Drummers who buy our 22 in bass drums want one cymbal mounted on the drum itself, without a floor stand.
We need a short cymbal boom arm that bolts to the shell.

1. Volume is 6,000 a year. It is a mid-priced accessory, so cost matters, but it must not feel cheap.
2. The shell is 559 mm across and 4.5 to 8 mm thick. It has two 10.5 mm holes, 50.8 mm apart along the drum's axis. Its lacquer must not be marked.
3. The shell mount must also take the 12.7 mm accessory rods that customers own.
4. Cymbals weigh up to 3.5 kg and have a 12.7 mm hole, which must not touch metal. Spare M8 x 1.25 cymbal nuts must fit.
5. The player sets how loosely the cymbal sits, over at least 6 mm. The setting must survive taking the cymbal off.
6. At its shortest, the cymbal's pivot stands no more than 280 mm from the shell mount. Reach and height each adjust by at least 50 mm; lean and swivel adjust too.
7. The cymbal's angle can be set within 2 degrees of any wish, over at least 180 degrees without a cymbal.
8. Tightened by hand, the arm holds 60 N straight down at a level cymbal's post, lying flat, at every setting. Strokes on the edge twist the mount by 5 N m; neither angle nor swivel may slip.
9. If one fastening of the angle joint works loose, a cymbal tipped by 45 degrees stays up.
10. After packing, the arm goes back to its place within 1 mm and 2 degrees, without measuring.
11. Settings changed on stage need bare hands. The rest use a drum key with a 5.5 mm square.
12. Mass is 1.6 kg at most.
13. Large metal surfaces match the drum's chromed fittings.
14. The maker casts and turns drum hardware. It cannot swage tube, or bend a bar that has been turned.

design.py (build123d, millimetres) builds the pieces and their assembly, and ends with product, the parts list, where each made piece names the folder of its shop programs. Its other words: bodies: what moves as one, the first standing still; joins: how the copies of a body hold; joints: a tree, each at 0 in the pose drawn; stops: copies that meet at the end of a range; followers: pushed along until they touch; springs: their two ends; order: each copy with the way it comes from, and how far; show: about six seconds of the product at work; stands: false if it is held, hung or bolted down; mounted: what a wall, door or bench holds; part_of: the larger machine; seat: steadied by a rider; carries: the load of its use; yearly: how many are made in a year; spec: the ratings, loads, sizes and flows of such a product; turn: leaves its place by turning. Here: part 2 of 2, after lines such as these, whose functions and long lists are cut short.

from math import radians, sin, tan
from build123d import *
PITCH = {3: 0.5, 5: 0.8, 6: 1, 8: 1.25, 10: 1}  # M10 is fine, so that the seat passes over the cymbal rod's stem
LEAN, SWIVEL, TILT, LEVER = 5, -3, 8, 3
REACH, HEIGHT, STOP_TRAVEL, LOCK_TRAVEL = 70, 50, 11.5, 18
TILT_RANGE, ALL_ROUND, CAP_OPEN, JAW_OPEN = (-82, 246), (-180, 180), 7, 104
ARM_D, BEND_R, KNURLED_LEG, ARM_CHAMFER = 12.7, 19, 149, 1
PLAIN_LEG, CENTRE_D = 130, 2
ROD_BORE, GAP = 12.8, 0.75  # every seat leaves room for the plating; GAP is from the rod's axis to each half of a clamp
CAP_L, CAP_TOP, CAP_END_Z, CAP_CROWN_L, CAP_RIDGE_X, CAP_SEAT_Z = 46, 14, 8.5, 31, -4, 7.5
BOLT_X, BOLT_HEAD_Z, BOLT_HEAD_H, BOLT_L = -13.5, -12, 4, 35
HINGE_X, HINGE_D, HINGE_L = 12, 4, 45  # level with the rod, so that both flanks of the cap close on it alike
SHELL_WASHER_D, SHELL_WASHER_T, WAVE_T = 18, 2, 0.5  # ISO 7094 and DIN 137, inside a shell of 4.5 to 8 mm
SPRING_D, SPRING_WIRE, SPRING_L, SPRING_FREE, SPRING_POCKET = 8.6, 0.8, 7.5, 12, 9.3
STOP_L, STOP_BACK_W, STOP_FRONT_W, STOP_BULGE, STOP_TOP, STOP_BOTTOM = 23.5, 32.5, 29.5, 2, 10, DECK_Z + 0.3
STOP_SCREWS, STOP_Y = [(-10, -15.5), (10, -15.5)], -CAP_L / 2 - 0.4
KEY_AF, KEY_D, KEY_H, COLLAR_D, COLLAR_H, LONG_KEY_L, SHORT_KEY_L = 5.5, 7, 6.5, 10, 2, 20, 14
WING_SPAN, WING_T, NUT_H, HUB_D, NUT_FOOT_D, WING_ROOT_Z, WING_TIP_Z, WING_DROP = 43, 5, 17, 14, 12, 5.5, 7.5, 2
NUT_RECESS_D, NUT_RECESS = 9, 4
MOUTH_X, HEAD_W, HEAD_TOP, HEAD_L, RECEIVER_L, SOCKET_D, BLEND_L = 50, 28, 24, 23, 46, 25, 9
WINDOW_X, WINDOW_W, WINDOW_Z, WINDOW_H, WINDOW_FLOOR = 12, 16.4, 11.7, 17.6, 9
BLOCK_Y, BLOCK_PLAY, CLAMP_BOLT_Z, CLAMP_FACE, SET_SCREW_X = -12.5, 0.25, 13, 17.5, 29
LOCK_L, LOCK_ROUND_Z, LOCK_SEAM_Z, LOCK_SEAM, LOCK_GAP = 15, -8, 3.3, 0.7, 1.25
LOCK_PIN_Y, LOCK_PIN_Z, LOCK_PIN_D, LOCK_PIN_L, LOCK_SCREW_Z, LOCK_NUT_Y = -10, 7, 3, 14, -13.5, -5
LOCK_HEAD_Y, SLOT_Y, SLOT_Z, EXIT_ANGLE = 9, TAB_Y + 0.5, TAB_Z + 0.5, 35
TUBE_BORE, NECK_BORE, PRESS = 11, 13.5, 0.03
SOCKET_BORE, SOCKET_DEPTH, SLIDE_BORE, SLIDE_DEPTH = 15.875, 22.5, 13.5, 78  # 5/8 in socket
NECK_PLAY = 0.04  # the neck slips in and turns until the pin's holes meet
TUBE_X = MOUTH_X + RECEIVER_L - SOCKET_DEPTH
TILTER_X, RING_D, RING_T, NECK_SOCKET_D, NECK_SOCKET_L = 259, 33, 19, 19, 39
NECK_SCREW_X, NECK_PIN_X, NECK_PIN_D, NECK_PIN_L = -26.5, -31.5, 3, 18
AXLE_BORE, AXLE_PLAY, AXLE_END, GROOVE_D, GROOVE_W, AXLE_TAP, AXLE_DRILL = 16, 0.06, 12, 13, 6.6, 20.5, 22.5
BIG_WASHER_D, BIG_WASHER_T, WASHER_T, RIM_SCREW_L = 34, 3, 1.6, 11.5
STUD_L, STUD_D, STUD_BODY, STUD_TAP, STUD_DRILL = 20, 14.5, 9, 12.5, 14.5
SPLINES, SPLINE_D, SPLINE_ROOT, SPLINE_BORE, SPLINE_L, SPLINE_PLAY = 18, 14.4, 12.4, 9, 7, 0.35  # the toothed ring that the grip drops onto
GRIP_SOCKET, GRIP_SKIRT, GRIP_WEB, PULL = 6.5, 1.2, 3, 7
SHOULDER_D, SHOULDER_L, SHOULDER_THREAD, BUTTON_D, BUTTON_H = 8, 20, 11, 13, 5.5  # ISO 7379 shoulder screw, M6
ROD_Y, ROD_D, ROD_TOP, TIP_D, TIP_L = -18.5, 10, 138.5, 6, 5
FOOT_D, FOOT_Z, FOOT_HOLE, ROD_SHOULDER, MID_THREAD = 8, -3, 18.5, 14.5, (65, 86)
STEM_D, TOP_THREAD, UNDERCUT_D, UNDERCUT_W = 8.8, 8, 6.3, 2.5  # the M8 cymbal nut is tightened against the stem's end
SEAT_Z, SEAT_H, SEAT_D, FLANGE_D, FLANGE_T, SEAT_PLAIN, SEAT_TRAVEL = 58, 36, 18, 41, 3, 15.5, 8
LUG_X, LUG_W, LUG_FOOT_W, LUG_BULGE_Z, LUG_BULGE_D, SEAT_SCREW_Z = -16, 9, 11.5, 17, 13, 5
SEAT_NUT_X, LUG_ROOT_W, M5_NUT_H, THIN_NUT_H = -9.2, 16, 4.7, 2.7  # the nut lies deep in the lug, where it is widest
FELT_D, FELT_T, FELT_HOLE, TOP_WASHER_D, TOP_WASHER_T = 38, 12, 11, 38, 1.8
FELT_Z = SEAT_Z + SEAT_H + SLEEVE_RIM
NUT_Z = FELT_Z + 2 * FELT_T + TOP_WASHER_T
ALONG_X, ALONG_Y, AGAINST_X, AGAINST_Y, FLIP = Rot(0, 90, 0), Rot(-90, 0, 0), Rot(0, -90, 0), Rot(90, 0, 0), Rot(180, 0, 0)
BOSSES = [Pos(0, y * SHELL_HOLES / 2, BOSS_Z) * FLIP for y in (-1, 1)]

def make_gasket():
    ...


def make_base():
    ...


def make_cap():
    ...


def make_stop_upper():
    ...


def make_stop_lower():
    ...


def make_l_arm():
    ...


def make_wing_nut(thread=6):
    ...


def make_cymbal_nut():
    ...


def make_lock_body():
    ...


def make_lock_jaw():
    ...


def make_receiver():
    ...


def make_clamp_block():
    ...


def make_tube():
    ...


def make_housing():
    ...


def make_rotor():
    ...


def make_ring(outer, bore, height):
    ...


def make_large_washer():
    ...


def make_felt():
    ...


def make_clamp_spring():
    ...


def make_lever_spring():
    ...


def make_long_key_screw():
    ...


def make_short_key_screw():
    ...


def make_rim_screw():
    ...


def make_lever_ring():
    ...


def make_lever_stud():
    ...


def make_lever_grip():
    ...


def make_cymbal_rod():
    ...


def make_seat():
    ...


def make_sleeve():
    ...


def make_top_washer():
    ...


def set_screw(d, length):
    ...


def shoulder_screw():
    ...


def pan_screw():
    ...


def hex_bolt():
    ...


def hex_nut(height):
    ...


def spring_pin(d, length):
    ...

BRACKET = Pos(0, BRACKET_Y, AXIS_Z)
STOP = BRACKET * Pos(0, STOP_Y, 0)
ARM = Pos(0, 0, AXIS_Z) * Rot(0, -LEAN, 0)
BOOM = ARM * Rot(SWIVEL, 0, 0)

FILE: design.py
MOUTH = BOOM * Pos(MOUTH_X, 0, 0)
LOCK_SCREW = MOUTH * Pos(-LOCK_L / 2, 0, LOCK_SCREW_Z) * ALONG_Y
CLAMP = MOUTH * Pos(WINDOW_X, 0, CLAMP_BOLT_Z) * ALONG_Y
TILTER = BOOM * Pos(TILTER_X, 0, 0)
ROTOR = TILTER * Rot(0, TILT, 0)

STUD = TILTER * ALONG_Y * Pos(0, 0, RING_T / 2 + BIG_WASHER_T + WASHER_T) * Rot(0, 0, LEVER)
GRIP = STUD * Pos(0, 0, STUD_BODY + SPLINE_L - GRIP_SOCKET)
ROD = ROTOR * Pos(0, ROD_Y, 0)
SEAT = ROD * Pos(0, 0, SEAT_Z)
SEAT_SCREW = SEAT * Pos(0, 0, SEAT_SCREW_Z) * AGAINST_X

if __name__ == "__main__":
    wing_nut, key, spring, felt = make_wing_nut(), make_long_key_screw(), make_clamp_spring(), make_felt()
    bolt, washer, shell_screw = hex_bolt(), make_ring(12, 6.4, WASHER_T), pan_screw()
    shell_washer, wave_washer = make_ring(SHELL_WASHER_D, 5.5, SHELL_WASHER_T), make_ring(10, 5.3, WAVE_T)
    assembly = Compound(children=[
        BRACKET * make_base(),  # Bracket base-1
        BRACKET * make_gasket(),  # Gasket-1
        *[BRACKET * boss * shell_washer for boss in BOSSES],  # Shell washer
        *[BRACKET * boss * Pos(0, 0, SHELL_WASHER_T) * wave_washer for boss in BOSSES],  # Wave washer
        *[BRACKET * boss * Pos(0, 0, SHELL_WASHER_T + WAVE_T) * shell_screw for boss in BOSSES],  # Shell screw
        BRACKET * make_cap(),  # Bracket cap-1
        BRACKET * Pos(HINGE_X, -HINGE_L / 2, 0) * ALONG_Y * spring_pin(HINGE_D, HINGE_L),  # Cap pin-1
        BRACKET * Pos(BOLT_X, 0, BOLT_HEAD_Z) * FLIP * Rot(0, 0, 30) * bolt,  # Bolt-1
        BRACKET * Pos(BOLT_X, 0, GAP - SPRING_L) * spring,  # Clamp spring-1
        BRACKET * Pos(BOLT_X, 0, CAP_SEAT_Z) * washer,  # Washer-1
        BRACKET * Pos(BOLT_X, 0, CAP_SEAT_Z + WASHER_T) * Rot(0, 0, 90) * wing_nut,  # Wing nut-1
        ARM * make_l_arm(),  # L-arm-1
        STOP * make_stop_upper(),  # Memory lock upper-1
        STOP * make_stop_lower(),  # Memory lock lower-1
        *[STOP * Pos(x, y, STOP_TOP) * Rot(0, 0, 15) * key for x, y in STOP_SCREWS],  # Key screw
        MOUTH * make_lock_body(),  # Hinged lock body-1
        MOUTH * make_lock_jaw(),  # Hinged lock jaw-1
        MOUTH * Pos(-(LOCK_L + LOCK_PIN_L) / 2, LOCK_PIN_Y, LOCK_PIN_Z) * ALONG_X * spring_pin(LOCK_PIN_D, LOCK_PIN_L),  # Lock pin-1
        LOCK_SCREW * Pos(0, 0, LOCK_HEAD_Y) * key,  # Key screw-3
        LOCK_SCREW * Pos(0, 0, -LOCK_GAP) * spring,  # Clamp spring-2
        LOCK_SCREW * Pos(0, 0, LOCK_NUT_Y) * FLIP * hex_nut(M5_NUT_H),  # Lock nut-1
        MOUTH * make_receiver(),  # Receiver-1
        MOUTH * make_clamp_block(),  # Clamp block-1
        CLAMP * Pos(0, 0, BLOCK_Y + BOLT_HEAD_H) * FLIP * bolt,  # Bolt-2
        CLAMP * Pos(0, 0, WINDOW_FLOOR - SPRING_L) * spring,  # Clamp spring-3
        CLAMP * Pos(0, 0, CLAMP_FACE) * washer,  # Washer-2
        CLAMP * Pos(0, 0, CLAMP_FACE + WASHER_T) * Rot(0, 0, -20) * wing_nut,  # Wing nut-2
        BOOM * Pos(TUBE_X, 0, 0) * make_tube(),  # Tube-1
        MOUTH * Pos(SET_SCREW_X, 0, (SOCKET_BORE + PRESS) / 2 + 5) * set_screw(5, 5),  # Socket set screw-1
        TILTER * make_housing(),  # Tilter housing-1
        TILTER * Pos(NECK_SCREW_X, 0, (NECK_BORE - NECK_PLAY) / 2 + 3) * set_screw(3, 3),  # Neck set screw-1
        TILTER * Pos(NECK_PIN_X, -NECK_PIN_L / 2, 0) * ALONG_Y * spring_pin(NECK_PIN_D, NECK_PIN_L),  # Neck pin-1
        TILTER * Pos(0, 0, GROOVE_D / 2 + RIM_SCREW_L) * Rot(0, 0, -20) * make_rim_screw(),  # Rim screw-1
        ROTOR * make_rotor(),  # Rotor-1
        ROTOR * ALONG_Y * Pos(0, 0, RING_T / 2) * make_large_washer(),  # Large washer-1
        STUD * Pos(0, 0, -WASHER_T) * make_ring(16, 8.4, WASHER_T),  # Small washer-1
        STUD * make_lever_stud(),  # Lever stud-1
        STUD * Pos(0, 0, STUD_BODY) * make_lever_ring(),  # Lever ring-1
        GRIP * make_lever_grip(),  # Lever grip-1
        GRIP * Pos(0, 0, GRIP_SOCKET + GRIP_WEB) * make_lever_spring(),  # Lever spring-1
        GRIP * Pos(0, 0, GRIP_SOCKET) * shoulder_screw(),  # Lever screw-1
        ROD * make_cymbal_rod(),  # Cymbal rod-1
        SEAT * make_seat(),  # Seat-1
        SEAT_SCREW * Pos(0, 0, -SEAT_NUT_X - THIN_NUT_H) * hex_nut(THIN_NUT_H),  # Seat nut-1
        SEAT_SCREW * Pos(0, 0, ROD_D / 2 + SHORT_KEY_L) * make_short_key_screw(),  # Seat screw-1
        SEAT * Pos(0, 0, SEAT_H) * make_sleeve(),  # Sleeve-1
        *[ROD * Pos(0, 0, FELT_Z + i * FELT_T) * felt for i in range(2)],  # Felt
        ROD * Pos(0, 0, FELT_Z + 2 * FELT_T) * make_top_washer(),  # Top washer-1
        ROD * Pos(0, 0, NUT_Z) * Rot(0, 0, 86) * make_cymbal_nut(),  # Cymbal nut-1
    ])


def thread(d, start, end, male=False):
    return {"male": male, "d": d, "pitch": PITCH[d], "from": start, "to": end}


THREADS = {
    "Memory lock lower": [thread(5, (x, y, -GAP), (x, y, STOP_BOTTOM)) for x, y in STOP_SCREWS],
    "Wing nut": [thread(6, (0, 0, 0), (0, 0, NUT_H - NUT_RECESS))],
    "Cymbal nut": [thread(8, (0, 0, 0), (0, 0, NUT_H - NUT_RECESS))],
    "Tilter housing": [thread(6, (0, 0, RING_D / 2), (0, 0, AXLE_BORE / 2))],
    "Rotor": [thread(8, (0, AXLE_END, 0), (0, AXLE_END - AXLE_TAP, 0))],
    "Seat": [thread(10, (0, 0, SEAT_PLAIN), (0, 0, SEAT_H))],
    "Cymbal rod": [thread(d, (0, 0, z0), (0, 0, z1), True) for d, z0, z1 in ((10, *MID_THREAD), (TOP_THREAD, NUT_Z + UNDERCUT_W, ROD_TOP - TIP_L))],
    **{name: [thread(d, (0, 0, 0), (0, 0, -length), True)] for name, d, length in
       (("Key screw", 5, LONG_KEY_L), ("Seat screw", 5, SHORT_KEY_L), ("Rim screw", 6, RIM_SCREW_L), ("Lever stud", 8, STUD_L))},
}


def made(name, material, finish, **more):
    return name, {"folder": name.lower().replace(" ", "_").replace("-", "_"), "material": material, "finish": finish, "threads": THREADS.get(name, []), **more}


def at(frame, x=0, y=0, z=0):
    return (frame * Pos(x, y, z)).position


def way(frame, x=0, y=0, z=0):
    return at(frame, x, y, z) - frame.position


def joint(name, kind, on, moves, frame, span=None, **more):
    """A joint about or along the z axis of a frame."""
    return {"name": name, "type": kind, "on": on, "moves": moves, "at": at(frame), "axis": way(frame, z=1), **({"range": span} if span else {}), **more}


def screw(name, on, frame, d, travel):
    """A screw or nut, from tight until it is off."""
    return joint(name, "screw", on, name, frame, [0, round(360 * travel / PITCH[d])], pitch=PITCH[d], comes_out=True)


def put(copies, frame=None, x=0, y=0, z=0, travel=40):
    return {"put": copies.split(", "), **({"from": way(frame, x, y, z), "travel": travel} if frame else {})}


SLACK_STOP = {"left screw": 360, "right screw": 360}

product = {
    "name": "Short cymbal arm with shell bracket",
    "yearly": 6000,

    "pieces": dict([
        *[made(n, "zinc", "chrome") for n in ("Bracket base", "Bracket cap", "Memory lock upper", "Memory lock lower", "Hinged lock body",
                                              "Receiver", "Clamp block", "Wing nut", "Cymbal nut", "Tilter housing", "Rotor")],
        *[made(n, "cold-heading steel C10C", "chrome") for n in ("Key screw", "Seat screw", "Rim screw")],
        *[made(n, "structural steel S355", "chrome") for n in ("L-arm", "Tube")],
        *[made(n, "PA6-GF30", "black plastic") for n in ("Lever grip", "Seat")],
        *[made(n, "PA6", "black plastic") for n in ("Sleeve", "Top washer")],
        *[made(n, "stainless steel 304", "stainless steel") for n in ("Clamp spring", "Lever spring")],
        made("Hinged lock jaw", "zinc", "chrome", set=True),
        made("Cymbal rod", "free-cutting steel 11SMnPb30", "chrome"),
        made("Lever stud", "cold-heading steel C10C", "blackened steel"),
        made("Lever ring", "sintered steel", "blackened steel"),
        made("Large washer", "steel C45", "chrome"),
        made("Gasket", "rubber EPDM", "black rubber"),
        made("Felt", "felt", "grey felt"),
    ]) | {
        "Shell screw": {"bought": "ISO7045 M5x14"},  # drawn as packed, without the shell under the washers
        "Shell washer": {"bought": "large washer ISO 7094 M5, 18 x 2", "material": "mild steel S235", "finish": "zinc steel"},
        "Wave washer": {"bought": "DIN137 M5"},
        "Bolt": {"bought": "ISO4017 M6x35", "finish": "chrome"},
        "Washer": {"bought": "ISO7089 M6", "finish": "chrome"},
        "Small washer": {"bought": "ISO7089 M8", "finish": "blackened steel"},
        "Lock nut": {"bought": "ISO4032 M5"},
        "Seat nut": {"bought": "ISO4035 M5"},
        "Socket set screw": {"bought": "ISO4026 M5x5", "finish": "blackened steel"},
        "Neck set screw": {"bought": "ISO4026 M3x3", "finish": "blackened steel"},
        "Cap pin": {"bought": "spring pin ISO 8752 4 x 45", "material": "spring steel", "finish": "zinc steel"},
        "Lock pin": {"bought": "spring pin ISO 8752 3 x 14", "material": "spring steel", "finish": "zinc steel"},
        "Neck pin": {"bought": "spring pin ISO 8752 3 x 18", "material": "spring steel", "finish": "blackened steel"},
        "Lever screw": {"bought": "shoulder screw ISO 7379 8 x 20, M6", "material": "alloy steel 42CrMo4", "finish": "blackened steel",
                        "threads": [thread(6, (0, 0, 0), (0, 0, -SHOULDER_THREAD), True)]},
    },
    "stands": False,
    "mounted": ["Bracket base-1"],
    "part_of": "bass drum",
    "bodies": {
        "bracket": ["Bracket base-1", "Cap pin-1"],
        "cap": ["Bracket cap-1"],
        "bracket nut": ["Wing nut-1", "Washer-1"],  # loose washers ride with the piece that they lie against
        "arm": ["L-arm-1"],
        "memory lock": ["Memory lock lower-1"],
        "memory cap": ["Memory lock upper-1"],
        "left screw": ["Key screw-1"],
        "right screw": ["Key screw-2"],
        "hinged lock": ["Hinged lock body-1", "Lock pin-1", "Clamp spring-2"],  # the spring lets go of the jaw as it opens, and keeps its length here
        "jaw": ["Hinged lock jaw-1", "Lock nut-1"],
        "lock screw": ["Key screw-3"],
        "boom": ["Receiver-1", "Tube-1", "Tilter housing-1", "Socket set screw-1", "Neck set screw-1", "Neck pin-1", "Washer-2", "Clamp spring-3"],
        "block": ["Clamp block-1"],
        "clamp bolt": ["Bolt-2"],
        "clamp nut": ["Wing nut-2"],
        "rim screw": ["Rim screw-1"],
        "rotor": ["Rotor-1", "Cymbal rod-1", "Large washer-1"],
        "lever": ["Lever stud-1", "Lever ring-1", "Lever screw-1", "Lever spring-1", "Small washer-1"],
        "grip": ["Lever grip-1"],
        "seat": ["Seat-1", "Seat nut-1", "Sleeve-1", "Felt-1", "Felt-2", "Top washer-1"],  # the stack rides on the seat, and the felts' squeeze is left out
        "seat screw": ["Seat screw-1"],
        "cymbal nut": ["Cymbal nut-1"],
    },
    "joins": [
        ["Gasket-1", "Bracket base-1", "press"],
        ["Lock nut-1", "Hinged lock jaw-1", "stake"],
        ["Cap pin-1", "Bracket base-1", "press"],
        ["Lock pin-1", "Hinged lock body-1", "press"],
        ["Tube-1", "Receiver-1", "press"],  # knurled, as are the cymbal rod's foot and the stud's spigot
        ["Neck pin-1", "Tilter housing-1", "press"], ["Neck pin-1", "Tube-1", "press"],
        ["Cymbal rod-1", "Rotor-1", "press"],
        ["Lever ring-1", "Lever stud-1", "press"],
    ],
    "joints": [
        screw("bracket nut", "bracket", BRACKET * Pos(BOLT_X, 0, CAP_SEAT_Z), 6, 14),
        joint("cap", "hinge", "bracket", "cap", BRACKET * Pos(HINGE_X, 0, 0) * ALONG_Y, [0, CAP_OPEN]),
        joint("arm", "turn-slide", "bracket", "arm", BRACKET * AGAINST_Y, {"slide": [-STOP_TRAVEL, REACH], "turn": ALL_ROUND}, comes_out=True,
              after={"bracket nut": 540, **SLACK_STOP, "memory lock.slide": STOP_TRAVEL, "arm.slide": STOP_L}, holds_by=["Bracket cap-1", "L-arm-1"]),
        joint("memory lock", "turn-slide", "arm", "memory lock", STOP * AGAINST_Y, {"slide": [-REACH, STOP_TRAVEL], "turn": ALL_ROUND}, comes_out=True,
              after={**SLACK_STOP, "bracket nut": 540, "arm.slide": REACH}, holds_by=["Memory lock lower-1", "L-arm-1"]),
        *[screw(name, "memory lock", STOP * Pos(x, y, 0), 5, 10) for name, (x, y) in zip(SLACK_STOP, STOP_SCREWS)],
        joint("memory cap", "slide", "memory lock", "memory cap", STOP, [0, PITCH[5]], after=SLACK_STOP, holds_by=["Key screw-1", "Memory lock upper-1"]),
        joint("hinged lock", "turn-slide", "arm", "hinged lock", MOUTH * ALONG_X, {"slide": [-LOCK_TRAVEL, HEIGHT], "turn": ALL_ROUND}, comes_out=True,
              after={"lock screw": 180, "clamp nut": 450, "boom.slide": HEIGHT}, holds_by=["Hinged lock jaw-1", "L-arm-1"]),
        joint("jaw", "hinge", "hinged lock", "jaw", MOUTH * Pos(0, LOCK_PIN_Y, LOCK_PIN_Z) * AGAINST_X, [0, JAW_OPEN],
              after={"lock screw": 14400, "clamp nut": 450, "boom.slide": HEIGHT}, holds_by=["Key screw-3", "Lock nut-1"]),
        screw("lock screw", "jaw", LOCK_SCREW, 5, 32),
        # Bolt and block go far enough to free the rod; without the nut they come right out
        *[joint(name, "slide", "boom", name, CLAMP * FLIP, [0, 1.25]) for name in ("clamp bolt", "block")],
        screw("clamp nut", "clamp bolt", CLAMP, 6, 7.5),
        joint("boom", "turn-slide", "arm", "boom", MOUTH * ALONG_X, {"slide": [-LOCK_TRAVEL, HEIGHT], "turn": ALL_ROUND}, comes_out=True,
              after={"clamp nut": 450, "lock screw": 180, "hinged lock.slide": -LOCK_TRAVEL}, holds_by=["Clamp block-1", "L-arm-1"]),
        screw("rim screw", "boom", TILTER, 6, 10),
        joint("tilt", "hinge", "boom", "rotor", TILTER * ALONG_Y, TILT_RANGE, after={"lever": 90, "rim screw": 180}, holds_by=["Rotor-1", "Tilter housing-1"]),
        screw("lever", "rotor", STUD, 8, 18),
        joint("grip", "turn-slide", "lever", "grip", GRIP, {"slide": [0, PULL], "turn": ALL_ROUND}, after={"grip.slide": PULL}, holds_by=["Lever grip-1", "Lever ring-1"]),
        screw("seat screw", "seat", SEAT_SCREW, 5, 8),
        # The seat's working range: below it the rod's thread runs out, and above it the seat screws right off
        joint("seat", "screw", "rotor", "seat", SEAT, [-360 * SEAT_TRAVEL / PITCH[10], 0], pitch=PITCH[10],
              after={"seat screw": 360}, holds_by=["Seat screw-1", "Cymbal rod-1"]),
        screw("cymbal nut", "rotor", ROD, 8, 13),
    ],
    "stops": [
        {"joint": "arm.slide", "at": -STOP_TRAVEL, "between": ["Memory lock lower-1", "Bracket base-1"]},
        {"joint": "boom.slide", "at": -LOCK_TRAVEL, "between": ["Receiver-1", "Hinged lock body-1"]},
        {"joint": "memory lock.slide", "at": STOP_TRAVEL, "between": ["Memory lock upper-1", "L-arm-1"]},
        {"joint": "hinged lock.slide", "at": -LOCK_TRAVEL, "between": ["Hinged lock body-1", "L-arm-1"]},
        {"joint": "memory cap", "at": 0, "between": ["Memory lock upper-1", "L-arm-1"]},
        {"joint": "memory cap", "at": PITCH[5], "between": ["Memory lock upper-1", "Key screw-1"]},
        {"joint": "cymbal nut", "at": 0, "between": ["Cymbal nut-1", "Cymbal rod-1"]},
        {"joint": "cap", "at": CAP_OPEN, "between": ["Bracket cap-1", "Bolt-1"]},
        {"joint": "jaw", "at": JAW_OPEN, "between": ["Hinged lock jaw-1", "Hinged lock body-1"]},
        *[{"joint": "tilt", "at": end, "between": ["Seat-1", "Tube-1"]} for end in TILT_RANGE],
        {"joint": "grip.slide", "at": 0, "between": ["Lever grip-1", "Lever ring-1"]},
        {"joint": "grip.slide", "at": PULL, "between": ["Lever grip-1", "Lever screw-1"]},
    ],
    "followers": [{"joint": "cap", "between": ["Bracket cap-1", "Washer-1"], "toward": 1},
                  {"joint": "clamp bolt", "between": ["Wing nut-2", "Washer-2"], "toward": 1},
                  {"joint": "block", "between": ["Clamp block-1", "Bolt-2"], "toward": 1}],
    "springs": [
        {"copy": "Clamp spring-1", "from": ["bracket", at(BRACKET, BOLT_X, 0, GAP - SPRING_L)], "to": ["cap", at(BRACKET, BOLT_X, 0, GAP)]},
        {"copy": "Clamp spring-3", "from": ["block", at(CLAMP, z=WINDOW_FLOOR - SPRING_L)], "to": ["boom", at(CLAMP, z=WINDOW_FLOOR)]},
        {"copy": "Lever spring-1", "from": ["grip", at(GRIP, z=GRIP_SOCKET + GRIP_WEB)], "to": ["lever", at(GRIP, z=GRIP_SOCKET + SHOULDER_L)]},
    ],
    "order": [  # each clamp is left slack until its rod is in, and is drawn tight here
        put("Bracket base-1"), put("Bolt-1", BRACKET, z=-1), put("Clamp spring-1", BRACKET, z=1), put("Bracket cap-1", BRACKET, z=1),
        put("Cap pin-1", BRACKET, y=1, travel=70), put("Washer-1", BRACKET, z=1), put("Wing nut-1", BRACKET, z=1), put("Gasket-1", BRACKET, z=-1),
        *[put(f"{name}-1, {name}-2", BRACKET, z=-1) for name in ("Shell washer", "Wave washer", "Shell screw")],
        {"group": "hinged lock", "steps": [
            put("Hinged lock body-1"), put("Clamp spring-2", BOOM, y=-1), put("Hinged lock jaw-1", BOOM, y=-1), put("Lock pin-1", BOOM, x=-1),
            put("Lock nut-1", BOOM, y=-1), put("Key screw-3", BOOM, y=1)]},
        {"group": "arm", "steps": [
            put("L-arm-1"), put("Memory lock lower-1", STOP, z=-1), put("Memory lock upper-1", STOP, z=1), put("Key screw-1, Key screw-2", STOP, z=1),
            put("@hinged lock", BOOM, x=1, travel=PLAIN_LEG)]},
        put("@arm", BRACKET, y=-1, travel=KNURLED_LEG),
        {"group": "lever", "steps": [put("Lever stud-1"), *[put(f"Lever {name}-1", STUD, z=1) for name in ("ring", "grip", "spring", "screw")]]},
        {"group": "rotor", "steps": [put("Rotor-1"), put("Cymbal rod-1", ROD, z=1)]},
        {"group": "seat", "steps": [put("Seat-1"), put("Seat nut-1", SEAT, z=-1), put("Seat screw-1", SEAT, x=-1)]},
        {"group": "block", "steps": [put("Clamp block-1"), put("Bolt-2", BOOM, y=-1), put("Clamp spring-3", BOOM, y=1)]},
        {"group": "boom", "steps": [
            put("Tube-1"), put("Receiver-1", BOOM, x=-1), put("Socket set screw-1", BOOM, z=1), put("Tilter housing-1", BOOM, x=1),
            put("Neck pin-1", BOOM, y=-1), put("Neck set screw-1", BOOM, z=1), put("@block", BOOM, y=-1, travel=50),
            put("Washer-2", BOOM, y=1), put("Wing nut-2", BOOM, y=1), put("@rotor", BOOM, y=-1), put("Rim screw-1", BOOM, z=1),
            put("Large washer-1", BOOM, y=1), put("Small washer-1", BOOM, y=1), put("@lever", BOOM, y=1), put("@seat", ROD, z=1, travel=90),
            *[put(copy, ROD, z=1, travel=60) for copy in ("Sleeve-1", "Felt-1", "Felt-2", "Top washer-1", "Cymbal nut-1")]]},
        put("@boom", BOOM, x=1, travel=PLAIN_LEG),
    ],
    "show": [
        {"move": {"bracket nut": 540, **SLACK_STOP, "clamp nut": 450, "lock screw": 180, "lever": 90, "rim screw": 180}, "seconds": 1},
        {"move": {"boom.slide": 40, "hinged lock.slide": 40}, "seconds": 1},
        {"move": {"arm.turn": 55, "memory lock.turn": -55, "tilt": 52}, "seconds": 1.8},
        {"move": {"bracket nut": 0, "left screw": 0, "right screw": 0, "clamp nut": 0, "lock screw": 0, "lever": 0, "rim screw": 0, "seat screw": 360}, "seconds": 1},
        {"move": {"seat": -1080}, "seconds": 1},
        {"move": {"seat screw": 0}, "seconds": 0.5},
    ],
    "carries": [{"on": ["Felt-1"], "newtons": 35}],
    "spec": {"mates": [["Cymbal rod-1", "M8"]],
             "loads": [{"joint": "lever", "newtons": 80}, {"joint": "tilt", "newton_metres": 5},
                       {"on": "Tilter housing-1", "newtons": 62, "way": [0, 0, -1], "at": at(TILTER)}]},  # 16 N m about the bracket
}
